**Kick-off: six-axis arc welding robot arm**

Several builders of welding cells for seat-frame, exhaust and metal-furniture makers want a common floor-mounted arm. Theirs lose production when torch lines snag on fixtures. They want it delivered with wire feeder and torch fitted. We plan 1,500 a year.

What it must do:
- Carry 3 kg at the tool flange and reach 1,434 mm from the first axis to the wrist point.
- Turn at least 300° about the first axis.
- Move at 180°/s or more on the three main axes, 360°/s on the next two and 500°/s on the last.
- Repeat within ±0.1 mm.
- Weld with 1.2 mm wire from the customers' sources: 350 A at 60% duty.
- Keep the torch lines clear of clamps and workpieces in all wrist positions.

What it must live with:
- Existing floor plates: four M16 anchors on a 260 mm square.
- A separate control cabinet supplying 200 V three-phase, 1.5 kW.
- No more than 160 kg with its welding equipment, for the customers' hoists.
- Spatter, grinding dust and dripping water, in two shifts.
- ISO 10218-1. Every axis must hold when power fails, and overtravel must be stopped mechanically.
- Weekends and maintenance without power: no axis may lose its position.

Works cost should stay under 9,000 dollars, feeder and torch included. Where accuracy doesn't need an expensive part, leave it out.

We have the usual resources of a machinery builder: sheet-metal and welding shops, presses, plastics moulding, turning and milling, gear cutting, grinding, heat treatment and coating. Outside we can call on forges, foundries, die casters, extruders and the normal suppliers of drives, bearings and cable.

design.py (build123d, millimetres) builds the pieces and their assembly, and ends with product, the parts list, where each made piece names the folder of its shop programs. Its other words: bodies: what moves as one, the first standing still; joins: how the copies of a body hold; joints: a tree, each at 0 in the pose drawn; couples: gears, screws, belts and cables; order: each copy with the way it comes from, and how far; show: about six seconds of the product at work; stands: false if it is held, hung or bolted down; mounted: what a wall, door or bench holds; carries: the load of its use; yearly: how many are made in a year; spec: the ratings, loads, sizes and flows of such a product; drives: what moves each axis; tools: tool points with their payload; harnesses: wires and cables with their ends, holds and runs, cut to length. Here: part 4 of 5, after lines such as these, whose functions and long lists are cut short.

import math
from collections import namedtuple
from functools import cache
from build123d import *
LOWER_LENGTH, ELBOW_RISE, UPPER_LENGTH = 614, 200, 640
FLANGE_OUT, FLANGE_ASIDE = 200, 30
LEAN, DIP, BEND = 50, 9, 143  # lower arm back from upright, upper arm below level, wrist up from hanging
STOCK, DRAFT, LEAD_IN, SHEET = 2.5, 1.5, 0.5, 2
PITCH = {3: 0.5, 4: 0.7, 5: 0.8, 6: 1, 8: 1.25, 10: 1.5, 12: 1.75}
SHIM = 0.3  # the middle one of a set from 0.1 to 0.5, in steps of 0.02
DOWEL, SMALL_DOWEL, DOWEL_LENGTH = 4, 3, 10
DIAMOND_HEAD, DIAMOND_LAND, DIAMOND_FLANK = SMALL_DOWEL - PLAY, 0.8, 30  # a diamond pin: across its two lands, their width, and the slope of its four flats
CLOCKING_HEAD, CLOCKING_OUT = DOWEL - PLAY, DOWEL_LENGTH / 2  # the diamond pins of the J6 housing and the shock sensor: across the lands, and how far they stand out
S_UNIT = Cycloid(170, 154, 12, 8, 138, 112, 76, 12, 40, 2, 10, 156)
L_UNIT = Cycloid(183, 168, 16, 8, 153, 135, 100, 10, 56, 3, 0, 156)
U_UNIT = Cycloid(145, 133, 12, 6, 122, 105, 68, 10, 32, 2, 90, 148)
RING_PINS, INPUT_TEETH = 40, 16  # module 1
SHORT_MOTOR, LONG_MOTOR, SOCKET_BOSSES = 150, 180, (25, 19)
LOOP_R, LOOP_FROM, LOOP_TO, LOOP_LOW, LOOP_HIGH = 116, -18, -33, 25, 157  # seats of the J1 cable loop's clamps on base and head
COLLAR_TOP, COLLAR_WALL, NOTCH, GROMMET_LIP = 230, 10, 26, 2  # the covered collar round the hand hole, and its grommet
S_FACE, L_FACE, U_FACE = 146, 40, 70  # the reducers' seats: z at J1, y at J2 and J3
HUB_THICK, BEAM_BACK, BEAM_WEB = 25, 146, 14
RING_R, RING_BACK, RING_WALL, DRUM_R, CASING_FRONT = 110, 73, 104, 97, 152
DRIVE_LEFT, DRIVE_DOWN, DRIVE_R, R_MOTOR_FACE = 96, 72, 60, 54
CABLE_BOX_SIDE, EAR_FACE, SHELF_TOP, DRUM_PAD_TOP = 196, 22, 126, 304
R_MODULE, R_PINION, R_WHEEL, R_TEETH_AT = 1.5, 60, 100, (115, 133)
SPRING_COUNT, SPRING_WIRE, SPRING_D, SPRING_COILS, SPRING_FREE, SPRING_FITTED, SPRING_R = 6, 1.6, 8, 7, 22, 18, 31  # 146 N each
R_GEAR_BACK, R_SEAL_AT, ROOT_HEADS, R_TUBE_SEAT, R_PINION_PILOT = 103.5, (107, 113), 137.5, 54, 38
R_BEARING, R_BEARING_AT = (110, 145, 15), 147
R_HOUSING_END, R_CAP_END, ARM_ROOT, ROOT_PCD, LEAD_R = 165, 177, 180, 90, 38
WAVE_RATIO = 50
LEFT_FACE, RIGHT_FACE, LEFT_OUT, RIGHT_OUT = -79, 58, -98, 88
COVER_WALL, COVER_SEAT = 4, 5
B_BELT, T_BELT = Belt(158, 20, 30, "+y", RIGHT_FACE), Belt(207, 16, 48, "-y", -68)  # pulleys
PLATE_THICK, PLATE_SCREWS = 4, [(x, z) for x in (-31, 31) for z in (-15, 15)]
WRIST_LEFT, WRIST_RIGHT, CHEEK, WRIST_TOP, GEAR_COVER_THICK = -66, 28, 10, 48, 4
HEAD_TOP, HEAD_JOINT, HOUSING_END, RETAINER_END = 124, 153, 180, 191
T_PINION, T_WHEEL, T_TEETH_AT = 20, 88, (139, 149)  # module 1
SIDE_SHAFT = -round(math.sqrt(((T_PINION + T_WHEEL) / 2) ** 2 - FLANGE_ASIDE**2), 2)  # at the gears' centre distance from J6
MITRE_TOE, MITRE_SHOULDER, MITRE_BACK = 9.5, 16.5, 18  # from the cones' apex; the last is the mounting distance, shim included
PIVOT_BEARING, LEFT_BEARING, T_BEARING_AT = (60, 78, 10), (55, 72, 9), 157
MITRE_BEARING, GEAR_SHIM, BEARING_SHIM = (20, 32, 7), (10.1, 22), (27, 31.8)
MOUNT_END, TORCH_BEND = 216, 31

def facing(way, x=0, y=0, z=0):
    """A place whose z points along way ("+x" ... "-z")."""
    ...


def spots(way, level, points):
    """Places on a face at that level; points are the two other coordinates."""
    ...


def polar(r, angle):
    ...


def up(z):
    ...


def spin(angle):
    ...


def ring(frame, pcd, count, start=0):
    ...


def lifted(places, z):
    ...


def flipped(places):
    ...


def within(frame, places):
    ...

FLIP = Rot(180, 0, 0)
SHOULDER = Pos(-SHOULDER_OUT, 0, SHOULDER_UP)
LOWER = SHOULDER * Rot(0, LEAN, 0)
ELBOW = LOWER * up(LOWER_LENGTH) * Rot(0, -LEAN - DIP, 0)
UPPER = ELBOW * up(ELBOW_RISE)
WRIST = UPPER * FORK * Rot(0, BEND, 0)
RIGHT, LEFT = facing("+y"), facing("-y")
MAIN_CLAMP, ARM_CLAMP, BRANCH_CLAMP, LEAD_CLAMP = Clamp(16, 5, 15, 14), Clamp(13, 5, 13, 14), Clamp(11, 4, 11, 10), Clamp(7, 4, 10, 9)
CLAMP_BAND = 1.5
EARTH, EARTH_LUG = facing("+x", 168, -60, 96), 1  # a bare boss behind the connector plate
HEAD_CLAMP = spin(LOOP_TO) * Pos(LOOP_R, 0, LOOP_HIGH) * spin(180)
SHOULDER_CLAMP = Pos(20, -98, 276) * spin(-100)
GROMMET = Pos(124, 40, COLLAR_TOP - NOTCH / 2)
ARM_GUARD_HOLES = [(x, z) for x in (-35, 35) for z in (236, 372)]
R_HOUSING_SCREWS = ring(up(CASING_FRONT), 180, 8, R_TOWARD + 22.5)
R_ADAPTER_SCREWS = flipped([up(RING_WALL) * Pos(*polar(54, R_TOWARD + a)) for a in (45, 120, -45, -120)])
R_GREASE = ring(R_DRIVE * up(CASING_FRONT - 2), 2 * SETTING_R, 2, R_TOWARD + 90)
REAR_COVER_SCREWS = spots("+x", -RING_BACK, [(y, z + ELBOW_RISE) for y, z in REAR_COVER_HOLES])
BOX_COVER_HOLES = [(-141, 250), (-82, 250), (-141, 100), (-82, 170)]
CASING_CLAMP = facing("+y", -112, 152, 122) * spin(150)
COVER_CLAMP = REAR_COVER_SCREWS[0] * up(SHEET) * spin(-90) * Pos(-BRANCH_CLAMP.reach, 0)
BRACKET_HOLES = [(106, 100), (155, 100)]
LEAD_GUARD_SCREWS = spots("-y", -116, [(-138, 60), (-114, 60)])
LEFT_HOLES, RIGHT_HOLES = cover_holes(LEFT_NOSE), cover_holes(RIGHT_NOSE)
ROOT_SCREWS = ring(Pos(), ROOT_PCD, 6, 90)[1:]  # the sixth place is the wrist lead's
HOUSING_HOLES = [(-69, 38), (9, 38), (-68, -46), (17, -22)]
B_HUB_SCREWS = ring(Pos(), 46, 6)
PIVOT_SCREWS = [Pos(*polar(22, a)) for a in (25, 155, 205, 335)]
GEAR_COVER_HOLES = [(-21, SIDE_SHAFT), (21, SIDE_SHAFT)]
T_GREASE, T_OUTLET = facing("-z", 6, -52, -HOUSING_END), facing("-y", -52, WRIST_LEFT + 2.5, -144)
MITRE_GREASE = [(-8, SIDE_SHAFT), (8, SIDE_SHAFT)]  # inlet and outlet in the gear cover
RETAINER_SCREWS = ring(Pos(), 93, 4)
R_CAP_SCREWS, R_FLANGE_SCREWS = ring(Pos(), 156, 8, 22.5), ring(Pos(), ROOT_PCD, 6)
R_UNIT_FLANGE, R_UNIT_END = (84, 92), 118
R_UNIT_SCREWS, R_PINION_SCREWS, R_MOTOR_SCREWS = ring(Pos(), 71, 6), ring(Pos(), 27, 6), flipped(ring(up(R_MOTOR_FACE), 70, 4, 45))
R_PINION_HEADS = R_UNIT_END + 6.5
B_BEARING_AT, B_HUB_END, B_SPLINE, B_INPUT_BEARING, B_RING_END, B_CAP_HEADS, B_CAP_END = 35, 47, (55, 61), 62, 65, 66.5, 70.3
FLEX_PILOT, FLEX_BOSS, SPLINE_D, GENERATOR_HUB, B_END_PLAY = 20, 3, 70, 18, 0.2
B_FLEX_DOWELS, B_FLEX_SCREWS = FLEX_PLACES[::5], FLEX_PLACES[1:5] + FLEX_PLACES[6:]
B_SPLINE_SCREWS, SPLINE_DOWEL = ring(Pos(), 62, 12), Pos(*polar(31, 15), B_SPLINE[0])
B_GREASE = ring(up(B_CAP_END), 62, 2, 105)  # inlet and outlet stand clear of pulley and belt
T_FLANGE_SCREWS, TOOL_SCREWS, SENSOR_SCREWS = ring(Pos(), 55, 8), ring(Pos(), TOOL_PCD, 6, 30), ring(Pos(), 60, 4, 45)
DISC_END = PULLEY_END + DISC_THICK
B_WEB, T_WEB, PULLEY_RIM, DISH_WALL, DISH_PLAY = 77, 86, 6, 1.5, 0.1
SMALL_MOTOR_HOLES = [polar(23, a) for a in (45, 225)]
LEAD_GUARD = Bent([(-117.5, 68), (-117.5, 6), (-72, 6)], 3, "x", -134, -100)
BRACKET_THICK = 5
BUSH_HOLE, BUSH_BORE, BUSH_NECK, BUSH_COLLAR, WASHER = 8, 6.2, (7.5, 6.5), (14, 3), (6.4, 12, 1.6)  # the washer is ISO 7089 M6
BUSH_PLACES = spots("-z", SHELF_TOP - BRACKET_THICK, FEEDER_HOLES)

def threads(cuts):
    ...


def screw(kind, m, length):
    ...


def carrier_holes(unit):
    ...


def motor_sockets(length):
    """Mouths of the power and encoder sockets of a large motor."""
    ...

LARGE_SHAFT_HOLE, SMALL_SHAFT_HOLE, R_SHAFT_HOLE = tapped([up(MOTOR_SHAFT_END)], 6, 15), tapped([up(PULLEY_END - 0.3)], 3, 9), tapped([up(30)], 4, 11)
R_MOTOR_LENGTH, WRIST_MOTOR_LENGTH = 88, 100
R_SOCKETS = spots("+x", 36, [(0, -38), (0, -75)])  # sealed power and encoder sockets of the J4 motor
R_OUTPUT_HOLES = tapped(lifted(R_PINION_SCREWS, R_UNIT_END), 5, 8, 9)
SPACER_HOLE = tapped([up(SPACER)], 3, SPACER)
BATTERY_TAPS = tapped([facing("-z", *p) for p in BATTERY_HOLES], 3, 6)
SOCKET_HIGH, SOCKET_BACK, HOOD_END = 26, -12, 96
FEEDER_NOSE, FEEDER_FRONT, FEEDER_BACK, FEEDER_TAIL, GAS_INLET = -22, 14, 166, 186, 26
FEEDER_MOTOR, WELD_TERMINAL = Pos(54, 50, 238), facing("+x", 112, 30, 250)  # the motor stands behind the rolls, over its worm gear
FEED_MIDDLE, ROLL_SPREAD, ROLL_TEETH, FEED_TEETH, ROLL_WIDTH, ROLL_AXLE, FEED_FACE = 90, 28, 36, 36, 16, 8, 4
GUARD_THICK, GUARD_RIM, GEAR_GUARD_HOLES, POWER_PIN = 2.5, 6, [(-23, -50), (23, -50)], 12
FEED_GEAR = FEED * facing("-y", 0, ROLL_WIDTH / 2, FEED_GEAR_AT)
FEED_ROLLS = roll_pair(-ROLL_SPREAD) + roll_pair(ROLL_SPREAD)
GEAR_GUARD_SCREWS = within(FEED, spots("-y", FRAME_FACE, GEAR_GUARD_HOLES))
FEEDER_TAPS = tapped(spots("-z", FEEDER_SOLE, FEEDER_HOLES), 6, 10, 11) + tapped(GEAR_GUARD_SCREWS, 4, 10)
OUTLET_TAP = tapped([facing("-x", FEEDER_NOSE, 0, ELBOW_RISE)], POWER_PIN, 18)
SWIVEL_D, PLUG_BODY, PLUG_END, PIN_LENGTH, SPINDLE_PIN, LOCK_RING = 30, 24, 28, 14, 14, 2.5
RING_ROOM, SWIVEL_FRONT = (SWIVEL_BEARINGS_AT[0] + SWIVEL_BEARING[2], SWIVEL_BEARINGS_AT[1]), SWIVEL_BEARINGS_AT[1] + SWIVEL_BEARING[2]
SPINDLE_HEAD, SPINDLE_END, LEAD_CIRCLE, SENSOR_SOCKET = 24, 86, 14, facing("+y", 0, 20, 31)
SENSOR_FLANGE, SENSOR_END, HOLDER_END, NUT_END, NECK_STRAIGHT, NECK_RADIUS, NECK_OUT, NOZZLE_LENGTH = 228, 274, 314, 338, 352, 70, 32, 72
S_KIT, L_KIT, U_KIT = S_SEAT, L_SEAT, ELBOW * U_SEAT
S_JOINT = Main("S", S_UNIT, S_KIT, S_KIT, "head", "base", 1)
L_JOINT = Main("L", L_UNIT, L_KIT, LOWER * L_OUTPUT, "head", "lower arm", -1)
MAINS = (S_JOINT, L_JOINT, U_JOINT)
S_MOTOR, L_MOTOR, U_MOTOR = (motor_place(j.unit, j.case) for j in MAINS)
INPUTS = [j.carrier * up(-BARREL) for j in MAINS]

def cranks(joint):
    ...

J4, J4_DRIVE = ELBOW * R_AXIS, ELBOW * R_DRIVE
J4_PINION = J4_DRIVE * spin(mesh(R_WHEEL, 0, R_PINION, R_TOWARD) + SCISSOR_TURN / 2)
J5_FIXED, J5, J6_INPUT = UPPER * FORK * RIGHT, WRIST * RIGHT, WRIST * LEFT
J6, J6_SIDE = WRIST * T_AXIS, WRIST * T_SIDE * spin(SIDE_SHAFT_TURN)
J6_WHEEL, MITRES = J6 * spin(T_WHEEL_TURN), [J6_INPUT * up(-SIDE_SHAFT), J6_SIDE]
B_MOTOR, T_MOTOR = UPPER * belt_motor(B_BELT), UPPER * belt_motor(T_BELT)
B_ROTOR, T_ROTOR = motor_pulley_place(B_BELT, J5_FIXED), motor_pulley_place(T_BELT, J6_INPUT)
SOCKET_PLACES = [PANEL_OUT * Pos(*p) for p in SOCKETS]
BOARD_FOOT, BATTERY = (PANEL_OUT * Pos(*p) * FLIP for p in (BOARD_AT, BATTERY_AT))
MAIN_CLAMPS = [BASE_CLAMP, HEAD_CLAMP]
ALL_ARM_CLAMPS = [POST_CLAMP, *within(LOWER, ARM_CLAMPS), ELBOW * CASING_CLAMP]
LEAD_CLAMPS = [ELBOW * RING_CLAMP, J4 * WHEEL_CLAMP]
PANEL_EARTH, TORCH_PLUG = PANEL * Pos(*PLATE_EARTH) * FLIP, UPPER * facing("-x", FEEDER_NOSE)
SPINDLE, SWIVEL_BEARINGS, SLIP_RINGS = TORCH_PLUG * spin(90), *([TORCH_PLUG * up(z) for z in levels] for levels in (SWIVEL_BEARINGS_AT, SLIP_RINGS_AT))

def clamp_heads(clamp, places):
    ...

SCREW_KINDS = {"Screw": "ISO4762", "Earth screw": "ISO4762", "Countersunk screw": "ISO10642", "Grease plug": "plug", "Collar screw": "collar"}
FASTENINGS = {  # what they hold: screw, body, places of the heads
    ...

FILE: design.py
    "arm guard": ("Screw M5x12", "lower arm", within(LOWER, spots("+y", BEAM_BACK + SHEET, ARM_GUARD_HOLES))),
    "box cover": ("Screw M4x10", "casing", within(ELBOW, spots("+y", CABLE_BOX_SIDE + SHEET, BOX_COVER_HOLES))),
    "ring cover": ("Screw M4x10", "casing", within(ELBOW, lifted(REAR_COVER_SCREWS[1:], SHEET))),
    "branch clamp": ("Screw M4x12", "casing", clamp_heads(BRANCH_CLAMP, [ELBOW * COVER_CLAMP])),
    "lead guard": ("Screw M4x10", "casing", within(ELBOW, lifted(LEAD_GUARD_SCREWS, LEAD_GUARD.thick))),
    "bracket": ("Screw M10x20", "casing", within(ELBOW, spots("-y", EAR_FACE - BRACKET_THICK, BRACKET_HOLES))),
    "feeder": ("Screw M6x20", "casing", within(ELBOW, lifted(BUSH_PLACES, BUSH_COLLAR[1] + WASHER[2]))),
    "gear guard": ("Screw M4x10", "casing", within(ELBOW, lifted(GEAR_GUARD_SCREWS, GUARD_THICK))),
    "R housing": ("Screw M5x16", "casing", within(J4, lifted(R_HOUSING_SCREWS, 7.5))),
    "R cap": ("Screw M4x16", "casing", within(J4 * up(R_CAP_END - 3), R_CAP_SCREWS)),
    "R flange": ("Screw M5x25", "upper arm", within(J4 * up(ARM_ROOT - 6), R_FLANGE_SCREWS)),
    "root": ("Screw M6x55", "upper arm", flipped(within(J4 * up(ROOT_HEADS), ROOT_SCREWS))),
    "R gear": ("Screw M5x12", "R pinion", within(J4_PINION * up(R_PINION_HEADS), R_PINION_SCREWS)),
    "R reducer": ("Screw M4x16", "casing", within(J4_DRIVE * up(R_UNIT_FLANGE[1]), R_UNIT_SCREWS)),
    "R motor": ("Screw M5x16", "casing", within(J4_DRIVE, lifted(R_MOTOR_SCREWS, 6))),
    "R drive": ("Screw M5x20", "casing", within(J4_DRIVE, lifted(R_ADAPTER_SCREWS, 10))),
    "R generator": ("Collar screw M4x8", "R rotor", [J4_DRIVE * up(84.2)]),
    "R grease": ("Grease plug M6x6", "casing", within(ELBOW, R_GREASE)),
    "left cover": ("Screw M4x12", "upper arm", within(UPPER, spots("-y", LEFT_FACE - COVER_SEAT, LEFT_HOLES))),
    "right cover": ("Screw M4x12", "upper arm", within(UPPER, spots("+y", RIGHT_FACE + COVER_SEAT, RIGHT_HOLES))),
    **{f"{n} plate": ("Screw M4x10", "upper arm", [m * Pos(*p, PLATE_THICK) for p in PLATE_SCREWS]) for n, m in (("B", B_MOTOR), ("T", T_MOTOR))},
    **{f"{n} motor": ("Screw M4x10", "upper arm", [m * Pos(*p, -6) * FLIP for p in SMALL_MOTOR_HOLES]) for n, m in (("B", B_MOTOR), ("T", T_MOTOR))},
    **{f"{n} motor pulley": ("Countersunk screw M3x10", f"{n} rotor", [r * up(DISC_END)]) for n, r in (("B", B_ROTOR), ("T", T_ROTOR))},
    "B hub": ("Screw M4x20", "wrist", within(J5 * up(B_HUB_END - 7.5), B_HUB_SCREWS)),
    "B flexspline": ("Screw M4x10", "wrist", within(J5 * up(B_HUB_END + FLEX_BOSS), B_FLEX_SCREWS)),
    "B cap": ("Screw M3x16", "upper arm", within(J5_FIXED * up(B_CAP_HEADS), B_SPLINE_SCREWS)),
    "B housing": ("Screw M4x12", "upper arm", ring(J5_FIXED * up(63), 86, 6, 30)),
    "B grease": ("Grease plug M5x5", "upper arm", within(J5_FIXED, B_GREASE)),
    "B pulley": ("Collar screw M4x8", "B input", [J5_FIXED * up(B_WEB + DISH_WALL)]),
    "pivot": ("Screw M4x16", "wrist", within(J6_INPUT * up(75), PIVOT_SCREWS)),
    "T pulley": ("Collar screw M4x8", "T input", [J6_INPUT * up(T_WEB + DISH_WALL)]),
    "input mitre": ("Collar screw M4x8", "T input", [J6_INPUT * up(MITRE_TOE - SIDE_SHAFT) * FLIP]),
    "side mitre": ("Collar screw M4x8", "T side", [J6_SIDE * up(MITRE_TOE) * FLIP]),
    "gear cover": ("Screw M4x12", "wrist", within(WRIST, spots("+z", WRIST_TOP + GEAR_COVER_THICK, GEAR_COVER_HOLES))),
    "mitre grease": ("Grease plug M5x5", "wrist", within(WRIST, spots("+z", WRIST_TOP + GEAR_COVER_THICK, MITRE_GREASE))),
    "T housing": ("Screw M5x30", "wrist", within(WRIST, spots("-z", 6 - HOUSING_END, HOUSING_HOLES))),
    "T grease": ("Grease plug M6x6", "wrist", [WRIST * T_GREASE]),
    "T outlet": ("Grease plug M6x6", "wrist", [WRIST * T_OUTLET]),
    "retainer": ("Screw M4x12", "wrist", within(J6 * up(RETAINER_END - 6), RETAINER_SCREWS)),
    "flange": ("Screw M3x16", "flange", within(J6_WHEEL * up(183), T_FLANGE_SCREWS)),
    "mount": ("Screw M4x12", "flange", within(J6 * up(FLANGE_OUT + 6), TOOL_SCREWS)),
    "sensor": ("Screw M4x16", "flange", within(J6 * up(SENSOR_FLANGE - 4), SENSOR_SCREWS)),
}


def spot(frame, x=0, y=0, z=0):
    return [round(v, 4) for v in (frame * Pos(x, y, z)).position]


def way(frame, x=0, y=0, z=1):
    return [round(v, 7) for v in (frame * Pos(x, y, z)).position - frame.position]


def screw_size(piece):
    kind, _, size = piece.rpartition(" M")
    return SCREW_KINDS[kind], *map(int, size.split("x"))


def screws(piece):
    return [p * screw(*screw_size(piece)) for name, _, places in FASTENINGS.values() if name == piece for p in places]


def each(places, shape):
    return [p * shape for p in places]


def copies(piece, *numbers):
    return [f"{piece}-{n}" for n in numbers or (1,)]


def firsts(*pieces):
    return [f"{piece}-1" for piece in pieces]


def fastening(key):
    """The names of one fastening's copies."""
    piece, _, places = FASTENINGS[key]
    before = sum(len(f[2]) for f in list(FASTENINGS.values())[:list(FASTENINGS).index(key)] if f[0] == piece)
    return copies(piece, *range(before + 1, before + len(places) + 1))


# The cabinet holds the drivers and the stop circuit, which cuts the 200 V and lets the brakes fall. It feeds two base sockets:
#   power socket:  200 V three-phase from six servo drivers (J1 3.8 A, J2 7.1 A, J3 3.8 A, J4 1.6 A, J5 and J6 0.9 A), earth, 24 V for six brakes (0.4 A each)
#   signal socket: 5 V and a data pair for six absolute encoders (0.1 A each), 24 V for the shock sensor's contact (0.02 A)
# Earth comes in on the power connector's leading PE contact, and goes on to the base, the connector plate and the signal connector's PE contact.
# Each encoder's data run as a screened twisted pair all the way, and the screen has a pin of its own in every plug.
# The battery board gives 3.6 V to the encoders while the cabinet is off. The welding source feeds the feeder: 350 A, gas, and 24 V 3.3 A for its motor.
MOTOR_WIRES = {"S": (20, 3.8), "L": (18, 7.1), "U": (20, 3.8), "R": (24, 1.6), "B": (24, 0.9), "T": (24, 0.9)}  # AWG, amps
POWER_CORES = [("U", "red"), ("V", "white"), ("W", "blue"), ("PE", "green-yellow"), ("BRAKE+", "black"), ("BRAKE-", "brown")]
ENCODER_CORES = [("5V", "red"), ("0V", "black"), ("DATA+", "blue"), ("DATA-", "white"), ("BAT", "orange"), ("BAT0", "grey"), ("SCREEN", "screen")]
SIGNAL_PINS, DATA_PINS = (1, 2, 3, 4, 7), (3, 4, 7)  # of an encoder's seven: those that go to the signal socket, and the pair with its screen


def socket(on, by, frame, **more):
    return {"on": on, "by": by, "at": spot(frame), "out": way(frame), "row": way(frame, 1, 0, 0), **more}


def clamped(copy, clamp, frame, **more):
    return {"by": copy, "at": spot(frame, z=clamp.bore / 2 + CLAMP_BAND), "along": way(frame, 0, 1, 0), **more}


def breakout(frame, at, along):
    return {"at": spot(frame, *at), "along": way(frame, *along)}


def through(frame, *points):
    return [spot(frame, *p) for p in points]


def around(frame, r, z, start, end, count):
    return [spot(frame, *polar(r, start + (end - start) * k / (count - 1)), z) for k in range(count)]


def sleeved(*via, cover="sleeve"):
    return {"via": list(via), "cover": cover}


def motor_ends(axis, copy, frame, sockets, leave):
    """Sealed, locking, angled plugs."""
    return {axis + kind: socket(copy, by, mouth, exit=leave, row=list(Vector(way(mouth)).cross(Vector(leave))), keyed="by length")
            for kind, by, mouth in zip("pe", ("M17 6", "M12 8"), within(frame, sockets))}


def power_wires(axis, start, first, end, last):
    gauge, amps = MOTOR_WIRES[axis]
    return [[f"{axis} {net}", f"{start}.{first + n}", f"{end}.{last + n}", f"AWG{gauge if n < 5 else 24} PTFE flex {colour}", (amps, amps, amps, 0, 0.4, 0.4)[n - 1]]
            for n, (net, colour) in enumerate(POWER_CORES, 1)]


def encoder_core(axis, n, first, last):
    net, colour = ENCODER_CORES[n - 1]
    return [net if net.startswith("BAT") else f"{axis} {net}", str(first), str(last), colour, 0 if net == "SCREEN" else 0.1]


def far_end(axis, kind):
    """Where the main harness ends for an axis, and the pins before its own."""
    return (f"W{kind}", len(POWER_CORES if kind == "p" else ENCODER_CORES) * "BT".index(axis)) if axis in "BT" else (axis + kind, 0)


def wrist_cores(axis, pins):
    return [encoder_core(axis, n, far_end(axis, "e")[1] + n, n) for n in pins]


WRIST_PLUGS = {kind: ELBOW * facing("+y", -92, 140, z) for kind, z in (("p", 216), ("e", 238))}
WRIST_HOUSINGS = {"p": "Micro-Fit 2x6", "e": "DF11 2x7"}
WRIST_SOCKETS = spots("-z", -WRIST_MOTOR_LENGTH, [(0, -8), (0, 8)])
LOOP_BOW = [spot(spin(LOOP_TO - 100 - on * 32), LOOP_R + 10, 0, 97 + rise * 69) for on, rise in (polar(1, a) for a in range(-60, 61, 30))]
MAIN_HARNESS = {
    "name": "Main harness", "after": "@feeder",
    "ends": {
        **{end: socket(f"Base plug-{n}", "heavy-duty 42", place * up(SOCKET_BACK) * FLIP * spin(90), drawn=f"Base socket-{n}", amps=10, keyed="coding pins", fitted_in_place=True)
           for n, (end, place) in enumerate(zip(("power", "signal"), SOCKET_PLACES), 1)},
        "battery": {"board": "Battery board-1", "ref": "J3"},
        "earth": {"on": "Earth screw M5x10-1", "by": "ring M5", "at": spot(EARTH), "out": way(EARTH, 1, 0, 0), "row": way(EARTH)},
        "bond": {"on": "Earth screw M4x6-1", "by": "ring M4", "at": spot(PANEL_EARTH), "out": [0, 0, -1], "row": way(PANEL_EARTH)},
        **motor_ends("S", "Motor 450 W-1", S_MOTOR, motor_sockets(SHORT_MOTOR), way(S_MOTOR, 0, -1, 0)), **motor_ends("L", "Motor 850 W-1", L_MOTOR, motor_sockets(LONG_MOTOR), [0, 0, -1]),
        **motor_ends("U", "Motor 450 W-2", U_MOTOR, motor_sockets(SHORT_MOTOR), way(ELBOW, -1, 0, 0)), **motor_ends("R", "J4 motor-1", J4_DRIVE * up(R_MOTOR_FACE), R_SOCKETS, way(ELBOW, -0.6, 0, -0.8)),
        **{f"W{kind}": socket("Elbow casing-1", by, WRIST_PLUGS[kind], mates=f"Wrist lead.W{kind}") for kind, by in WRIST_HOUSINGS.items()},
        "sensor": socket("Swivel housing-1", "M8 3", TORCH_PLUG * SENSOR_SOCKET, after="Sensor flange-1")},
    "holds": {
        **{name: clamped(f"Main clamp-{n}", MAIN_CLAMP, place) for n, (name, place) in enumerate(zip(("base", "head"), MAIN_CLAMPS), 1)},
        "trough": {"by": "Grommet-1", **breakout(GROMMET, (0, 0, 0), (0, 1, 0))},
        **{name: clamped(f"Arm clamp-{n}", ARM_CLAMP, place) for n, (name, place) in enumerate(zip(("post", "low", "high", "casing"), ALL_ARM_CLAMPS), 1)},
        "branch": clamped("Branch clamp-1", BRANCH_CLAMP, ELBOW * COVER_CLAMP),
        "shoulder": clamped("Branch clamp-2", BRANCH_CLAMP, SHOULDER_CLAMP), "guard": {"tie": "Lead guard-1", **breakout(ELBOW, (-96.3, -94, 6), (0, 0, 1))},
        "y0": breakout(Pos(), (155, 2, 35), (-1, 0, 0)), "y1": breakout(GROMMET, (0, 26, 0), (0, 1, 0)),
        "yS": breakout(Pos(), (104, 98, 262), (-0.4, -0.4, 0.8)), "yL": breakout(Pos(), (-44, -140, 346), (-0.1, -0.25, 1)),
        "y2": breakout(ELBOW * CASING_CLAMP, (0, 22, 8), (0, 1, 0)), "y3": breakout(ELBOW * COVER_CLAMP, (0, -14, 7), (0, 1, 0)), "yU": breakout(ELBOW, (-94, -98, -44), (0.1, -0.1, -1))},

    "runs": [
        # Service loops in the box let the connector plate come 100 off and the battery plate 170, with all leads plugged.
        sleeved("power", 220, [208, -95, 70], [180, -98, 48], [178, -76, 22], [192, -44, 18], "y0", cover="tape"),
        sleeved("signal", 220, [212, -16, 84], [210, 14, 102], [210, 44, 86], [204, 44, 52], [188, 18, 36], "y0", cover="tape"),
        sleeved("battery", 280, [196, 96, 100], [186, 106, 50], [186, 50, 24], "y0", cover="tape"),
        ["earth", 100, [182, -30, 70], "y0"], ["bond", 220, [228, -55, 40], [188, -62, 50], [188, -24, 56], "y0"],
        sleeved("y0", 64, "base"),
        sleeved("base", 745, *around(Pos(), LOOP_R + 10, 28, LOOP_FROM - 25, LOOP_TO - 100, 4), *LOOP_BOW, *around(Pos(), LOOP_R + 10, 166, LOOP_TO - 100, LOOP_TO - 25, 4), "head"),
        sleeved("head", 125, [118, -14, 190], "trough", 26, "y1"),
        sleeved("y1", 62, "yS"), sleeved("yS", 115, "Sp"), sleeved("yS", 170, [94, 64, 282], "Se"),
        sleeved("y1", 392, [150, 98, 220], [184, 50, 220], [176, -40, 240], [120, -78, 270], [70, -82, 282], "shoulder", cover="conduit 8"), sleeved("shoulder", 114, "yL", cover="conduit 8"),
        sleeved("yL", 96, "Lp"), sleeved("yL", 120, "Le"),
        sleeved("y1", 235, [100, 122, 226], [50, 148, 244], "post"), sleeved("post", 470, spot(SHOULDER, 10, 162, 10), spot(LOWER, -5, 160, 160), "low"),
        sleeved("low", 137, "high", 422, spot(LOWER, -5, 162, 520), spot(ELBOW, -10, 162, 10), "casing"), sleeved("casing", 22, "y2"),
        ["y2", 115, spot(ELBOW, -108, 180, 200), "Wp"], ["y2", 140, spot(ELBOW, -116, 182, 215), "We"],
        sleeved("y2", 275, *through(ELBOW, (-76, 140, 185), (-44, 118, 160), (-54, 60, 116)), "branch", 14, "y3"),
        sleeved("y3", 80, *through(ELBOW, (-58, -44, 100), (-42, -34, 96)), "Rp"), sleeved("y3", 130, *through(ELBOW, (-54, -50, 100), (-28, -52, 92), (-6, -36, 96)), "Re"),
        sleeved("y3", 90, *through(ELBOW, (-56, -38, 110), (-50, -12, 116)), "sensor"),
        sleeved("y3", 140, *through(ELBOW, (-70, -50, 80), (-90, -80, 40)), "guard", 51, "yU"), sleeved("yU", 118, "Up"), sleeved("yU", 108, "Ue")],
    "wires": [
        *[wire for k, axis in enumerate(MOTOR_WIRES) for wire in power_wires(axis, "power", 6 * k, *far_end(axis, "p"))],
        *[[net, f"battery.{2 * k + n}", f"{end}.{pins + 4 + n}", f"AWG28 PTFE flex {colour}", 0.001]
          for k, axis in enumerate(MOTOR_WIRES) for end, pins in [far_end(axis, "e")] for n, (net, colour) in enumerate(ENCODER_CORES[4:6], 1)],
        *[["PE", start, end, "1.5 mm2 green-yellow"] for start, end in (("power.PE", "earth.1"), ("earth.1", "bond.1"), ("bond.1", "signal.PE"))],
        ["SHOCK+", "signal.31", "sensor.1", "AWG26 PTFE flex violet", 0.02], ["SHOCK-", "signal.32", "sensor.3", "AWG26 PTFE flex pink", 0.02]],
    "cables": [{"kind": "2x2x0.14 screened twisted-pair robot cable", "d": 4, "from": "signal", "to": end,
                "cores": [encoder_core(axis, n, len(SIGNAL_PINS) * k + m, pins + n) for m, n in enumerate(SIGNAL_PINS, 1)]}
               for k, axis in enumerate(MOTOR_WIRES) for end, pins in [far_end(axis, "e")]]}
LOOP_LEVEL = RING_WALL - 11
WRIST_LEAD = {
    "name": "Wrist lead", "after": "Lead clamp-2",
    "ends": {
        **{f"W{kind}": socket("Elbow casing-1", by, WRIST_PLUGS[kind] * FLIP, mates=f"Main harness.W{kind}") for kind, by in WRIST_HOUSINGS.items()},
        **{axis + kind: socket(f"Wrist motor-{n}", by, motor * place) for n, (axis, motor) in enumerate((("B", B_MOTOR), ("T", T_MOTOR)), 1)
           for kind, by, place in zip("pe", ("Nano-Fit 2x3", "DF11 2x4"), WRIST_SOCKETS)}},
    "holds": {"ring": clamped("Lead clamp-1", LEAD_CLAMP, LEAD_CLAMPS[0]), "wheel": clamped("Lead clamp-2", LEAD_CLAMP, LEAD_CLAMPS[1]),
              "y0": breakout(ELBOW, (-93, 92, 234), (0, -1, 0.6)), "y1": breakout(UPPER, (-219, 26, -50), (0, 1, -0.2)), "y2": breakout(UPPER, (-304, -26, -56), (-0.2, -1, 0))},
    "runs": [
        ["Wp", 50, "y0"], sleeved("We", 50, "y0", cover="twisted"), sleeved("y0", 60, "ring", cover="braid"),
        sleeved("ring", 260, *around(J4, 88, LOOP_LEVEL, -75, -120, 3), spot(J4 * spin(-148), 62, 0, LOOP_LEVEL), *around(J4, 35, LOOP_LEVEL, -120, -30, 4), "wheel", cover="braid"),
        sleeved("wheel", 205, *through(J4, (22, 28, 90), (0, LEAD_R, 106), (0, LEAD_R, 160), (0, LEAD_R, 204)), "y1", cover="braid"),
        ["y1", 60, spot(UPPER, -232, 50, -62), "Tp"], sleeved("y1", 60, spot(UPPER, -232, 52, -48), "Te", cover="twisted"),
        sleeved("y1", 140, *through(UPPER, (-250, 40, -37), (-290, 20, -50)), "y2", cover="braid"),
        ["y2", 70, spot(UPPER, -330, -60, -48), "Bp"], sleeved("y2", 70, spot(UPPER, -330, -62, -64), "Be", cover="twisted")],
    "wires": [wire for k, axis in enumerate("BT") for wire in power_wires(axis, "Wp", 6 * k, f"{axis}p", 0)]
    + [[net, f"We.{first}", f"{axis}e.{last}", f"AWG28 PTFE flex {colour}", amps] for axis in "BT" for net, first, last, colour, amps in wrist_cores(axis, (1, 2, 5, 6))],
    "cables": [{"kind": "1x2x0.05 screened twisted-pair FEP robot cable", "d": 1.8, "from": "We", "to": f"{axis}e", "cores": wrist_cores(axis, DATA_PINS)} for axis in "BT"]}
BATTERY_LEAD = {
    "name": "Battery lead", "after": "Battery board-1",
    "ends": {"pack": socket("Battery pack-1", "lead", BATTERY * Pos(-15, 0, 16)), "board": {"board": "Battery board-1", "ref": "J1"}}, "runs": [["pack", 60, "board"]],
    "wires": [["PACK", "pack.1", "board.1", "AWG24 red", 0.001], ["BAT0", "pack.2", "board.2", "AWG24 black", 0.001]]}
WELD_AMPS = 270  # heats as 350 A do for 60% of the time
# The torch cable is a hose package: three fine-stranded power leads, the gas hose and the shock sensor's two cores lie loose round the wire's liner, in one sleeve.
# Its rear end turns with the upper arm on the swivel, so J4 does not twist it; J6 does, over its whole length.
# Its ends lie farthest apart where they stand in line with J5. Elsewhere the spare length bows out of the open channel.
TORCH_SOCKET, TORCH_SLACK, POWER_LEADS = MOUNT_END - 4, 8, 3
TORCH_LENGTH = round(UPPER_LENGTH + FEEDER_NOSE - SPINDLE_END + math.hypot(TORCH_SOCKET, FLANGE_ASIDE)) + TORCH_SLACK


def package_end(on, frame, hand):
    """Power leads and sensor cores stand round the liner; the two ends mirror each other."""
    places = [polar(LEAD_CIRCLE / 2, hand * angle) for angle in (90, 180, 270, 40, 50)]
    return socket(on, "lead", frame, pins={str(n): spot(frame, *p) for n, p in enumerate(places, 1)})


TORCH_CABLE = {
    "name": "Torch cable", "after": "Sensor flange-1",
    "ends": {"feeder": package_end("Swivel spindle-1", SPINDLE * up(SPINDLE_END), 1), "torch": package_end("Sensor flange-1", J6 * up(TORCH_SOCKET) * FLIP, -1)},
    "runs": [sleeved("feeder", TORCH_LENGTH, *through(UPPER, (-200, 0, 0), (-420, 0, 0), (-620, 0, 0)), spot(J6, z=130), "torch")],
    "wires": [*[["WELD", f"feeder.{n}", f"torch.{n}", "16 mm2 silicone flex black", WELD_AMPS / POWER_LEADS] for n in range(1, POWER_LEADS + 1)],
              ["SHOCK+", "feeder.4", "torch.4", "AWG24 PTFE flex violet", 0.02], ["SHOCK-", "feeder.5", "torch.5", "AWG24 PTFE flex pink", 0.02]],
    "cables": [{"kind": kind, "d": 6, "from": "feeder", "to": "torch"} for kind in ("black PA hose 6x4 with the wire's liner", "black PU hose 6x4 for the gas")]}


def stub(name, on, body, start, length, end):
    """A line to the cabinet or the welding source; only its first length is drawn"""
    return {"name": name, "runs": [["robot", length, "source"]],
            "ends": {"robot": socket(on, "lead", start), "source": {"by": "open", "at": spot(end), "out": way(end, -1, 0, 0), "body": body}}}


def supply_line(name, kind, d, *course):
    """A ready-made cable or hose."""
    return {**stub(name, *course), "cables": [{"kind": kind, "d": d, "from": "robot", "to": "source"}]}


HARNESSES = [
    MAIN_HARNESS, WRIST_LEAD, BATTERY_LEAD, TORCH_CABLE,
    supply_line("Wire conduit", "black wire conduit hose", 12, "Feeder frame-1", "casing", UPPER * facing("+x", FEEDER_TAIL), 74.5, UPPER * Pos(260, 0)),
    supply_line("Feeder lead", "black 4x1.0 cable", 9, "Feeder motor-1", "casing", ELBOW * FEEDER_MOTOR * facing("+x", 31.5, 0, 16), 171, ELBOW * Pos(255, FEEDER_MOTOR.position.Y, 274) * Rot(0, -12, 0)),
    {**stub("Welding lead", "Terminal boot-1", "casing", ELBOW * WELD_TERMINAL, 150, ELBOW * Pos(255, WELD_TERMINAL.position.Y, 290) * Rot(0, -22, 0)),
     "wires": [["WELD", "robot.1", "source.1", "80 mm2 silicone flex black", WELD_AMPS]]},
    supply_line("Gas hose", "black gas hose", 9, "Feeder frame-1", "casing", UPPER * facing("+x", FEEDER_TAIL, GAS_INLET), 74.5, UPPER * Pos(260, GAS_INLET)),
    *[supply_line(f"Cabinet {use} cable", "black screened multicore cable", 18, f"Base plug-{n}", "base", place * Pos(0, -16, HOOD_END), 80.4, place * Pos(0, -22, HOOD_END + 80) * Rot(8, 0, 0) * Rot(0, -90, 0))
      for n, (use, place) in enumerate(zip(("power", "signal"), SOCKET_PLACES), 1)]]


# ================================================================ pieces
BLUE, ALLOY, BAR, STEEL, CASE_STEEL, GEAR_STEEL = "#0f47b4 paint", "aluminium A356", "aluminium 6061-T6", "steel C45", "case-hardening steel 16MnCr5", "alloy steel 42CrMo4"
MADE = {
    "Base": ("cast iron", BLUE),
    **dict.fromkeys(("Head", "Lower arm", "Elbow casing", "Upper arm", "Left cover", "Right cover", "Wrist body", "J6 housing"), (ALLOY, BLUE)),
    **dict.fromkeys(("Battery plate", "Trough lid", "Cable box cover", "Ring cover", "Arm guard"), ("steel DC01", BLUE)),
    **dict.fromkeys(("Cable guard", "Lead guard"), ("structural steel S355", BLUE)),
    **dict.fromkeys(("Connector plate", "Gear cover"), ("mild steel S235", BLUE)), "Feeder bracket": ("mild steel S235", "zinc steel"), "Motor plate": ("mild steel S235", "zinc steel"),
    **dict.fromkeys(("J4 bearing housing", "J4 bearing cap", "J4 motor housing", "J6 retainer"), (BAR, BLUE)),
    **dict.fromkeys(("J4 tube", "J5 cap", "Torch mount", "J5 motor pulley", "J6 motor pulley", "J5 pulley", "J6 pulley", "Pulley flange"), (BAR, "aluminium")),
    **dict.fromkeys(("J4 flange", "J5 hub", "J5 input shaft", "Wrist pivot", "J6 input shaft", "Tool flange", "Flywheel"), (STEEL, "blackened steel")),
    **dict.fromkeys(("J4 output gear", "J4 drive gear", "J6 output gear"), (GEAR_STEEL, "bright steel")),
    **dict.fromkeys(("Input gear", "J6 side shaft"), (CASE_STEEL, "bright steel")),
    "Mitre gear": (CASE_STEEL, "grey steel"), "Battery board": ("FR4", "green plastic"),
    "J4 scissor gear": (GEAR_STEEL, "bright steel"), "J4 gear spring": ("spring steel", "bright steel"), "Stop pin": (GEAR_STEEL, "blackened steel"),
    **dict.fromkeys(("J5 spacer", "Pivot spacer", "J5 housing"), (STEEL, "blackened steel")),
    "J1 stop pin": (GEAR_STEEL, "blackened steel"), **dict.fromkeys(("Hand hole cover", "Side cover"), ("steel DC01", BLUE)),
    "J3 stop pin": (GEAR_STEEL, "blackened steel"), **dict.fromkeys(("J5 outer flange", "J6 outer flange"), (BAR, "aluminium")), "Feeder insulator": ("phenolic laminate", "black plastic")}


def unit(name, material, finish, **parts):
    """The pieces of one bought unit, each with its grams, or (grams, further words)."""
    return {piece.replace("_", " "): {"bought": name, "material": material, "finish": finish, **({"grams": v[0], **v[1]} if isinstance(v, tuple) else {"grams": v})} for piece, v in parts.items()}


def ratio(cycloid):
    return 1 + RING_PINS * cycloid.teeth // INPUT_TEETH


def reducer(axis, cycloid, rated, case, carrier, one_crank):
    return unit(f"cycloidal reducer {cycloid.flange}, two-stage, {ratio(cycloid)} to 1, {rated} N m, with main bearings and lip seal", "alloy steel", "grey steel",
                **{f"{axis} reducer case": (case, {"finish": BLUE}),
                   f"{axis} reducer carrier": (carrier, {"threads": threads(carrier_holes(cycloid))}), f"{axis} reducer crank": one_crank})


def servo(piece, watts, rpm, grams, rotor, hole):
    return unit(f"AC servo motor for robots 200 V {watts} W, {rpm[0]} rpm rated, {rpm[1]} rpm top, with 24 V brake, absolute encoder and oil seal", "steel", "black paint",
                **{piece: grams, f"{piece} shaft": (rotor, {"finish": "bright steel", "threads": threads(hole)})})


def bearing(piece, name, outer, inner):
    return unit(name, "bearing steel", "ground steel", **{f"{piece} outer ring": outer, f"{piece} inner ring": inner})


SEALS = {"J4 front seal": (130, 142, 7), "J4 rear seal": (110, 122, 6), "J6 upper seal": (65, 78, 6), "J6 lower seal": (70, 82, 6)}
BOUGHT = {
    **reducer("J1", S_UNIT, 290, 3100, 3250, 180), **reducer("J2", L_UNIT, 600, 3300, 4900, 230), **reducer("J3", U_UNIT, 167, 1900, 2550, 140),
    # At full joint speed the motors of J1 to J6 make 3700, 4230, 2970, 5690, 5130 and 1340 rpm.
    **servo("Motor 450 W", 450, (1500, 4500), 5500, 270, LARGE_SHAFT_HOLE), **servo("Motor 850 W", 850, (1500, 4500), 7300, 270, LARGE_SHAFT_HOLE),
    **servo("J4 motor", 200, (3000, 6000), 1430, 66, R_SHAFT_HOLE), **servo("Wrist motor", 100, (3000, 6000), 650, 32, SMALL_SHAFT_HOLE),
    **unit("strain wave reducer, unit 17 with output bearing, 50 to 1, 16 N m", "alloy steel", "bright steel", J4_reducer_case=400,
           J4_flexspline=(210, {"threads": threads(R_OUTPUT_HOLES)}), J4_wave_generator=60),
    **unit("strain wave reducer, short cup component set 20, 50 to 1, 17 N m", "alloy steel", "bright steel", J5_circular_spline=75, J5_flexspline=22, J5_wave_generator=45),
    **bearing("J4 bearing", "crossed roller bearing {} x {} x {}, preloaded".format(*R_BEARING), 450, 300), **bearing("Bearing 6812", "thin section bearing 60 x 78 x 10, sealed", 62, 42),
    **bearing("Bearing 6811", "thin section bearing 55 x 72 x 9, sealed, clearance C3", 50, 33),  # both of its rings are pressed
    # The rings of this pair are ground so that clamping them flush, back to back, gives the preload.
    **bearing("Bearing 71812", "angular contact bearing 60 x 78 x 10, 25 degrees, matched back to back, 400 N preload", 60, 42),
    # These seal the grease rooms of J5 and J6 from the belts.
    **bearing("Bearing 6902", "ball bearing 15 x 28 x 7 with two contact seals, 6902-2RS", 11, 6), **bearing("Bearing 6804", "ball bearing 20 x 32 x 7 with two contact seals, 6804-2RS", 12, 7),
    **{f"Bearing 688 {part} ring": {"bought": "BEARING 688"} for part in ("outer", "inner")},
    **{n: {"bought": "precision shim ring {:g} x {:g} x {}, hardened".format(*s, SHIM), "material": "spring steel", "finish": "bright steel", "grams": 0.6}
       for n, s in (("Gear shim", GEAR_SHIM), ("Bearing shim", BEARING_SHIM))},
    **unit("shaft circlip DIN 471 45 x 1.75, groove 42.5 x 1.85", "spring steel", "blackened steel", Circlip=7.5),
    **unit("needle roller bearing 12 x 24 x 13", "bearing steel", "ground steel", Upper_needle_bearing=26),
    **unit("needle roller bearing 15 x 28 x 13", "bearing steel", "ground steel", Lower_needle_bearing=34),
    **unit("thrust washer 12 x 24 x 1.5", "bronze", "bronze", Upper_thrust_washer=4), **unit("thrust washer 15 x 27 x 1.5", "bronze", "bronze", Lower_thrust_washer=5),
    **{n: {"bought": "rotary shaft seal {} x {} x {}, nbr".format(*s), "material": "rubber NBR", "finish": "black rubber", "grams": s[0] // 5} for n, s in SEALS.items()},
    **{f"J{k} O-ring": {"bought": f"O-ring {j.unit.spigot - 4} x 2, NBR 70", "material": "rubber NBR", "finish": "black rubber", "grams": 2} for k, j in enumerate(MAINS, 1)},
    **{n: {"bought": f"timing belt 4.5 mm, 6 wide, endless, {b.teeth} teeth, S4.5M form", "material": "rubber", "finish": "black rubber", "grams": b.teeth // 15, "flexible": True}
       for n, b in (("J5 belt", B_BELT), ("J6 belt", T_BELT))},
    **unit("parallel key DIN6885 A 3 x 3 x 6, steel C45", STEEL, "bright steel", Key=0.4), "Dowel": {"bought": f"ISO2338 {DOWEL}x{DOWEL_LENGTH}"},
    **unit(f"hardened dowel pin {SMALL_DOWEL} m6 x {DOWEL_LENGTH}, steel, ISO 8734", "bearing steel", "ground steel", Small_dowel=0.55),
    **unit(f"hardened diamond locating pin {DOWEL} m6 x {DOWEL_LENGTH}, head {DIAMOND_HEAD:g} x {FLEX_BOSS}, steel", "bearing steel", "ground steel", Diamond_pin=0.8),
    **unit(f"hardened and ground diamond dowel pin {DOWEL} m6 x {DOWEL_LENGTH}, head {CLOCKING_HEAD:g} x {CLOCKING_OUT:g}, steel", "bearing steel", "ground steel", Clocking_pin=0.8),
    **unit("buffer sleeve 20 x 30 x 28, polyurethane 90 Shore A", "TPU", "black rubber", Stop_pad=13),
    **unit("buffer sleeve 20 x 30 x 32, polyurethane 90 Shore A", "TPU", "black rubber", J1_stop_pad=15),
    **unit(f"slit cable entry grommet {MAIN_CLAMP.bore} mm with strain relief, for a notch of {NOTCH}", "rubber NBR", "black rubber", Grommet=10),
    **{n: {"bought": f"cable clamp {c.bore} mm, nylon, M{c.screw}", "material": "PA6", "finish": "black plastic", "grams": 3}
       for n, c in (("Main clamp", MAIN_CLAMP), ("Arm clamp", ARM_CLAMP), ("Branch clamp", BRANCH_CLAMP), ("Lead clamp", LEAD_CLAMP))},
    **unit("hexagon standoff M3 x 8", "brass", "brass", Spacer=(1.3, {"threads": threads(SPACER_HOLE)})),
    **unit("lithium battery pack 3.6 V 4 Ah, not rechargeable, fused, in its holder", "ABS", "grey plastic", Battery_pack=(45, {"threads": threads(BATTERY_TAPS)})),
    **unit("heavy-duty connector size 10B, 42 poles, 250 V 10 A", "aluminium", "aluminium", Base_socket=190, Base_plug=260),
    **unit("insulating shoulder bush 6.2 x 14 x 9.5, neck 7.5, for M6", "PPS-GF40", "black plastic", Insulating_bush=0.8), "Washer M6": {"bought": "ISO7089 M6"},
    # Inside the shock sensor, an insulator parts the welding circuit from the wrist; it and the feeder's worm gear are left undrawn
    **unit("MIG feeder unit with four rolls and gear motor, 24 V 80 W", "aluminium", "aluminium", Feeder_frame=(2000, {"threads": threads(FEEDER_TAPS)}),
           Feeder_motor=(1500, {"finish": "black paint"}), Feeder_outlet=(420, {"material": "brass", "finish": "brass", "threads": threads(OUTLET_TAP)}),
           Feed_roll=(105, {"material": "steel", "finish": "bronze"}), Feeder_gear=(85, {"material": "steel", "finish": "blackened steel"}),
           Roll_axle=(11, {"material": "steel", "finish": "grey steel"}), Pressure_arm=45, Gear_guard=45,
           Arm_pin=(9, {"material": "steel", "finish": "zinc steel"}), Pressure_knob=(14, {"material": "steel", "finish": "zinc steel"}),
           Centre_guide=(125, {"material": "brass", "finish": "brass"}), Wire_guide=(17, {"material": "brass", "finish": "brass"}), Terminal_boot=(30, {"material": "PA6", "finish": "black plastic"})),
    **unit("rotary power connector for through-arm torch cables, 350 A at 60%, with gas way, two-way slip ring and M8 socket", "brass", "brass",
           Torch_cable_plug=(125, {"finish": "copper", "threads": [{"male": True, "d": POWER_PIN, "pitch": PITCH[POWER_PIN], "from": [0, 0, 0], "to": [0, 0, -PIN_LENGTH]}]}),
           Swivel_spindle=(160, {"material": "copper", "finish": "copper"}), Swivel_seal=(0.1, {"material": "rubber FKM", "finish": "black rubber"}), Slip_ring=2.5, Swivel_lock_ring=2,
           **{n: (grams, {"material": "phosphor bronze", "finish": "bronze", "flexible": True}) for n, grams in (("Contact band", 1.2), ("Slip brush", 0.1))},
           **{n: (grams, {"material": "PPS-GF40", "finish": "black plastic"}) for n, grams in (("Swivel housing", 18), ("Swivel sleeve", 11), ("Slip ring carrier", 2))},
           **{n: (grams, {"material": "bearing steel", "finish": "ground steel"}) for n, grams in (("Swivel bearing outer ring", 4.5), ("Swivel bearing inner ring", 2.5))}),
    **unit(f"air-cooled MIG torch 350 A, {TORCH_BEND} degrees, with shock sensor", "aluminium", "chrome", Sensor_flange=(190, {"finish": "brass"}), Shock_sensor=380,
           Torch_holder=(220, {"finish": "blackened steel"}), Torch_nut=90, Torch_neck=(180, {"material": "copper", "finish": "black plastic"}), Gas_nozzle=(110, {"material": "copper", "finish": "grey steel"})),
}
for screw_piece, _, _ in FASTENINGS.values():
    standard, size, screw_length = screw_size(screw_piece)
    BOUGHT[screw_piece] = {"bought": f"{standard} M{size}x{screw_length}"}
    if standard in ("collar", "plug"):
        sold_as = "button screw M{} x {} with captive washer 13" if standard == "collar" else "taper screw plug M{} x {}, self-locking, set with threadlocker"
        BOUGHT[screw_piece] = {"bought": sold_as.format(size, screw_length), "material": "steel", "finish": "blackened steel", "grams": 2 if standard == "collar" else round(0.005 * size**2 * screw_length, 1),
                               "threads": [{"male": True, "d": size, "pitch": PITCH[size], "from": [0, 0, 0], "to": [0, 0, -screw_length]}]}


def rings(piece, n=1):
    return [f"{piece} outer ring-{n}", f"{piece} inner ring-{n}"]


TORCH = firsts("Sensor flange", "Shock sensor", "Torch holder", "Torch nut", "Torch neck", "Gas nozzle")
FEEDER = firsts("Feeder frame", "Feeder motor", "Feeder outlet", "Centre guide", "Terminal boot") + copies("Wire guide", 1, 2)
SWIVEL_FIXED = firsts("Torch cable plug", "Swivel housing", "Contact band", "Swivel seal") + copies("Slip brush", 1, 2) + copies("Swivel bearing outer ring", 1, 2)
SWIVEL_TURNING = firsts("Swivel spindle", "Swivel lock ring", "Swivel sleeve", "Slip ring carrier") + copies("Slip ring", 1, 2) + copies("Swivel bearing inner ring", 1, 2)
ROLLS, AXLES = copies("Feed roll", 1, 2, 3, 4), copies("Roll axle", 1, 2, 3, 4)
BUSHES, WASHERS = copies("Insulating bush", 1, 2, 3, 4), copies("Washer M6", 1, 2, 3, 4)
SPRINGS = copies("J4 gear spring", *range(1, SPRING_COUNT + 1))
L_PINS, U_PINS = copies("Stop pin", 1, 2), copies("J3 stop pin", 1, 2)
MAIN_MOTORS = [("Motor 450 W-1", "Motor 450 W shaft-1"), ("Motor 850 W-1", "Motor 850 W shaft-1"), ("Motor 450 W-2", "Motor 450 W shaft-2")]
BODIES = {
    "base": firsts("Base", "J1 reducer carrier"),
    "head": firsts("Head", "J1 reducer case", "J2 reducer case", "J1 O-ring", "J2 O-ring", "Motor 450 W", "Motor 850 W", "Trough lid", "Cable guard", "Arm clamp")
    + firsts("Hand hole cover", "Grommet", "Side cover") + copies("Stop pad", 1, 2) + L_PINS + ["Main clamp-2", "Branch clamp-2"],
    "lower arm": firsts("Lower arm", "J2 reducer carrier", "J3 reducer carrier", "Arm guard") + copies("Arm clamp", 2, 3),
    "casing": firsts("Elbow casing", "J3 reducer case", "J3 O-ring", "J4 bearing housing", "J4 bearing cap", "J4 bearing outer ring", "J4 front seal", "J4 rear seal", "J4 motor housing",
                     "J4 reducer case", "J4 motor", "Ring cover", "Cable box cover", "Lead guard", "Feeder bracket", "Lead clamp", "Branch clamp", "Gear guard", "Pressure knob")
    + FEEDER + AXLES + copies("Pressure arm", 1, 2) + copies("Arm pin", 1, 2) + SWIVEL_FIXED + ["Motor 450 W-2", "Arm clamp-4"] + copies("Stop pad", 3, 4) + U_PINS
    + firsts("Feeder insulator") + BUSHES + WASHERS,
    "upper arm": firsts("Upper arm", "J4 output gear", "J4 flange", "J4 tube", "J4 bearing inner ring", "Left cover", "Right cover", "J5 housing", "J5 cap", "J5 circular spline", "J5 belt", "J6 belt",
                        "Bearing 6812 outer ring", "Bearing 6811 outer ring", "Bearing 6902 outer ring") + copies("Wrist motor", 1, 2) + copies("Motor plate", 1, 2) + ["Lead clamp-2", "Dowel-2", "Small dowel-2"],
    "wrist": firsts("Wrist body", "J6 housing", "J6 retainer", "Gear cover", "J5 hub", "J5 flexspline", "Wrist pivot", "Bearing 6812 inner ring", "Bearing 6811 inner ring",
                    "Bearing 688 outer ring", "Upper needle bearing", "Lower needle bearing", "Upper thrust washer", "Lower thrust washer", "J6 upper seal", "J6 lower seal")
    + firsts("J5 spacer", "Pivot spacer", "Bearing shim") + copies("Bearing 6804 outer ring", 1, 2) + copies("Bearing 71812 outer ring", 1, 2) + firsts("Dowel", "Clocking pin", "Diamond pin"),
    "flange": firsts("Tool flange", "J6 output gear", "Torch mount") + TORCH + copies("Bearing 71812 inner ring", 1, 2) + ["Dowel-3", "Clocking pin-2", "Small dowel-1"],
    **{f"{j.name} rotor": [motor[1], f"Input gear-{k}"] for k, (j, motor) in enumerate(zip(MAINS, MAIN_MOTORS), 1)},
    **{f"{j.name} crank {n}": [f"J{k} reducer crank-{n}"] for k, j in enumerate(MAINS, 1) for n in range(1, j.unit.cranks + 1)},
    "R pinion": firsts("J4 drive gear", "J4 scissor gear", "Circlip", "J4 flexspline") + SPRINGS, "R rotor": firsts("J4 motor shaft", "J4 wave generator"),
    "B input": firsts("J5 input shaft", "J5 wave generator", "J5 pulley", "J5 outer flange", "Bearing 688 inner ring", "Bearing 6902 inner ring") + copies("Key", 1, 2),
    "B rotor": firsts("Wrist motor shaft", "J5 motor pulley", "Pulley flange"),
    "T input": firsts("J6 input shaft", "Mitre gear", "Gear shim", "J6 pulley", "J6 outer flange") + copies("Bearing 6804 inner ring", 1, 2) + copies("Key", 3, 4),
    "T side": ["J6 side shaft-1", "Mitre gear-2", "Gear shim-2", "Key-5"],
    "T rotor": ["Wrist motor shaft-2", "J6 motor pulley-1", "Flywheel-1"],
    "swivel": SWIVEL_TURNING, "wire feed": ["Feeder gear-1"], **{f"feed roll {n}": [roll] for n, roll in enumerate(ROLLS, 1)},
}
for held, (_, body_name, _) in FASTENINGS.items():
    BODIES[body_name] += fastening(held)


# ================================================================ joints
def hinge(name, on, moves, frame, *limits):
    return {"name": name, "type": "hinge", "on": on, "moves": moves, "at": spot(frame), "axis": way(frame), **({"range": list(limits)} if limits else {})}


R_RANGE = (-150, 150)
JOINTS = [
    hinge("S", "base", "head", up(S_FACE), -170, 170),
    hinge("L", "head", "lower arm", L_KIT * FLIP, LEAN - 90, LEAN + 155),
    # -83 to +150 against the lower arm, which with J2 gives the rated -175 to +190 against the horizontal; that second limit is the controller's
    hinge("U", "lower arm", "casing", U_KIT, LEAN + DIP - 83, LEAN + DIP + 150),
    hinge("R", "casing", "upper arm", J4 * up(R_BEARING_AT), *R_RANGE),
    hinge("B", "upper arm", "wrist", J5_FIXED, -45 - BEND, 180 - BEND),
    hinge("T", "wrist", "flange", J6 * up(T_BEARING_AT), -200, 200),
    *[hinge(f"{j.name} rotor", j.housed, f"{j.name} rotor", p) for j, p in zip(MAINS, INPUTS)],
    *[hinge(f"{j.name} crank {n}", j.carried, f"{j.name} crank {n}", p) for j in MAINS for n, p in enumerate(cranks(j), 1)],
    *[hinge(name, on, name, frame) for name, on, frame in (
        ("R pinion", "casing", J4_DRIVE * up(RING_WALL)), ("R rotor", "casing", J4_DRIVE * up(R_MOTOR_FACE)), ("B input", "upper arm", J5_FIXED * up(B_INPUT_BEARING)),
        ("B rotor", "upper arm", B_MOTOR), ("T side", "wrist", J6_SIDE * up(80)), ("T input", "wrist", J6_INPUT * up(70)), ("T rotor", "upper arm", T_MOTOR))],
    hinge("swivel", "casing", "swivel", TORCH_PLUG * up(sum(RING_ROOM) / 2), *R_RANGE),
    hinge("wire feed", "casing", "wire feed", ELBOW * FEED_GEAR), *[hinge(f"feed roll {n}", "casing", f"feed roll {n}", ELBOW * p) for n, p in enumerate(FEED_ROLLS, 1)]]
COUPLES = [
    *[{"follows": f"{j.name} crank {n}", "drive": j.name, "ratio": -RING_PINS * j.sense, "between": [f"J{k} reducer crank-{n}", f"J{k} reducer {'carrier' if j is L_JOINT else 'case'}-1"], "unit": True}
      for k, j in enumerate(MAINS, 1) for n in range(1, j.unit.cranks + 1)],
    *[{"follows": f"{j.name} rotor", "drive": j.name, "ratio": ratio(j.unit) * j.sense, "between": [f"Input gear-{k}", f"J{k} reducer crank-1"], "planet": True} for k, j in enumerate(MAINS, 1)],
    {"follows": "R pinion", "drive": "R", "ratio": -R_WHEEL / R_PINION, "between": firsts("J4 drive gear", "J4 output gear")},
    {"follows": "swivel", "drive": "R", "ratio": 1, "between": firsts("Swivel sleeve", "J4 tube")},
    {"follows": "R rotor", "drive": "R pinion", "ratio": -WAVE_RATIO, "between": firsts("J4 wave generator", "J4 flexspline"), "unit": True},
    {"follows": "B input", "drive": "B", "ratio": -WAVE_RATIO, "between": firsts("J5 wave generator", "J5 flexspline"), "unit": True},
    {"follows": "B rotor", "drive": "B input", "between": firsts("J5 motor pulley", "J5 pulley"), "belt": "J5 belt-1"},
    {"follows": "T side", "drive": "T", "ratio": -T_WHEEL / T_PINION, "between": firsts("J6 side shaft", "J6 output gear")},
    {"follows": "T input", "drive": "T side", "ratio": -1, "between": copies("Mitre gear", 1, 2)},
    {"follows": "T rotor", "drive": "T input", "between": firsts("J6 motor pulley", "J6 pulley"), "belt": "J6 belt-1"},
    *[{"follows": f"feed roll {n}", "drive": "wire feed", "ratio": -FEED_TEETH / ROLL_TEETH, "between": [f"Feed roll-{n}", "Feeder gear-1"]} for n in (1, 3)],
    *[{"follows": f"feed roll {n + 1}", "drive": f"feed roll {n}", "ratio": -1, "between": copies("Feed roll", n + 1, n)} for n in (1, 3)]]
PRESSED = [
    ("J4 tube-1", "J4 output gear-1"), ("J4 front seal-1", "J4 bearing cap-1"), ("J4 rear seal-1", "Elbow casing-1"), ("J6 upper seal-1", "Wrist body-1"), ("J6 lower seal-1", "J6 retainer-1"),
    ("Upper needle bearing-1", "Wrist body-1"), ("Lower needle bearing-1", "Wrist body-1"), ("Bearing 6812 inner ring-1", "J5 hub-1"), ("Bearing 6811 inner ring-1", "Wrist pivot-1"),
    ("Bearing 6811 outer ring-1", "Upper arm-1"), ("Bearing 688 inner ring-1", "J5 input shaft-1"), ("Bearing 6902 inner ring-1", "J5 input shaft-1"),
    ("Dowel-1", "Wrist body-1"), ("Clocking pin-1", "Wrist body-1"), ("Dowel-2", "J4 flange-1"), ("Dowel-3", "Torch mount-1"), ("Clocking pin-2", "Torch mount-1"),
    *zip(copies("Small dowel", 1, 2), firsts("J6 output gear", "J5 housing")), ("Diamond pin-1", "J5 hub-1"),
    ("J1 stop pin-1", "Base-1"), *zip(L_PINS + U_PINS, firsts("Head", "Head", "Elbow casing", "Elbow casing"))]


# ================================================================ order of assembly
def put(names, frame, travel):
    """They come along the frame's z; from its -z if travel is negative."""
    names = [names] if isinstance(names, str) else names
    return {"put": [n if n[0] == "@" or n.rpartition("-")[2].isdigit() else n + "-1" for n in names], "from": way(frame, z=math.copysign(1, travel)), "travel": abs(travel)}


def fasten(*keys, deep=2):
    return [put(fastening(k), FASTENINGS[k][2][0], screw_size(FASTENINGS[k][0])[2] + deep) for k in keys]


def aside(name, first, *later):
    return {"group": name, "steps": [{"put": first}, *later]}


def reducer_aside(k, joint):
    parts = firsts(f"J{k} reducer case", f"J{k} reducer carrier") + copies(f"J{k} reducer crank", *range(1, joint.unit.cranks + 1))
    return aside(f"J{k} reducer", parts, put(f"J{k} O-ring", joint.case, -30))


def motor_aside(k, joint):
    return aside(f"J{k} motor", list(MAIN_MOTORS[k - 1]), put(f"Input gear-{k}", joint.case, 30), *fasten(f"{joint.name} gear"))


def wrist_motor_aside(n, name, frame, pulley, disc):
    return aside(f"{name} motor", [f"Wrist motor-{n}", f"Wrist motor shaft-{n}"], put(f"Motor plate-{n}", frame, 30), *fasten(f"{name} motor"),
                 put(pulley, frame, 30), put(disc, frame, 10), *fasten(f"{name} motor pulley"))


UPWARD, OUTWARD = Pos(), RIGHT
# The cable clamps are screwed down once their harness lies in them; the driver reaches both of the J1 loop through the table's hand hole, which is then covered.
ORDER = [
    {"put": ["Base-1"]}, put("J1 stop pad", UPWARD, 50), put("J1 stop pin", UPWARD, 90), *fasten("S inlet", deep=10),
    reducer_aside(1, S_JOINT),
    aside("head", ["Head-1"], put("@J1 reducer", UPWARD, -50), *fasten("S case", "S grease")),
    put("@head", UPWARD, 90), *fasten("S carrier"),

    motor_aside(1, S_JOINT), {"put": ["@J1 motor"], "path": [[0, 0, 33], [40, 0, 0], [0, 0, 22], [16, 0, 0], [0, 0, 400]]}, *fasten("S motor"),
    put(["Main clamp", "Grommet"], UPWARD, 340), {"put": ["Main clamp-2"], "path": [[0, 0, 3], way(HEAD_CLAMP, -5, 0, 0), [0, 0, 340]]},
    put("Branch clamp-2", UPWARD, 100), put("Arm clamp-1", OUTWARD, 50),
    reducer_aside(2, L_JOINT), put("@J2 reducer", OUTWARD, 150), *fasten("L case"), put(copies("Stop pad", 1, 2), OUTWARD, 150), put(L_PINS, OUTWARD, 190),
    motor_aside(2, L_JOINT), put("@J2 motor", OUTWARD, -210), *fasten("L motor", "L grease"),
    put("Lower arm", OUTWARD, 140), *fasten("L carrier", "hub inlets"), put(copies("Arm clamp", 2, 3), OUTWARD, 40),

    aside("J4 cap", ["J4 bearing cap-1"], put("J4 front seal", J4, 15)),
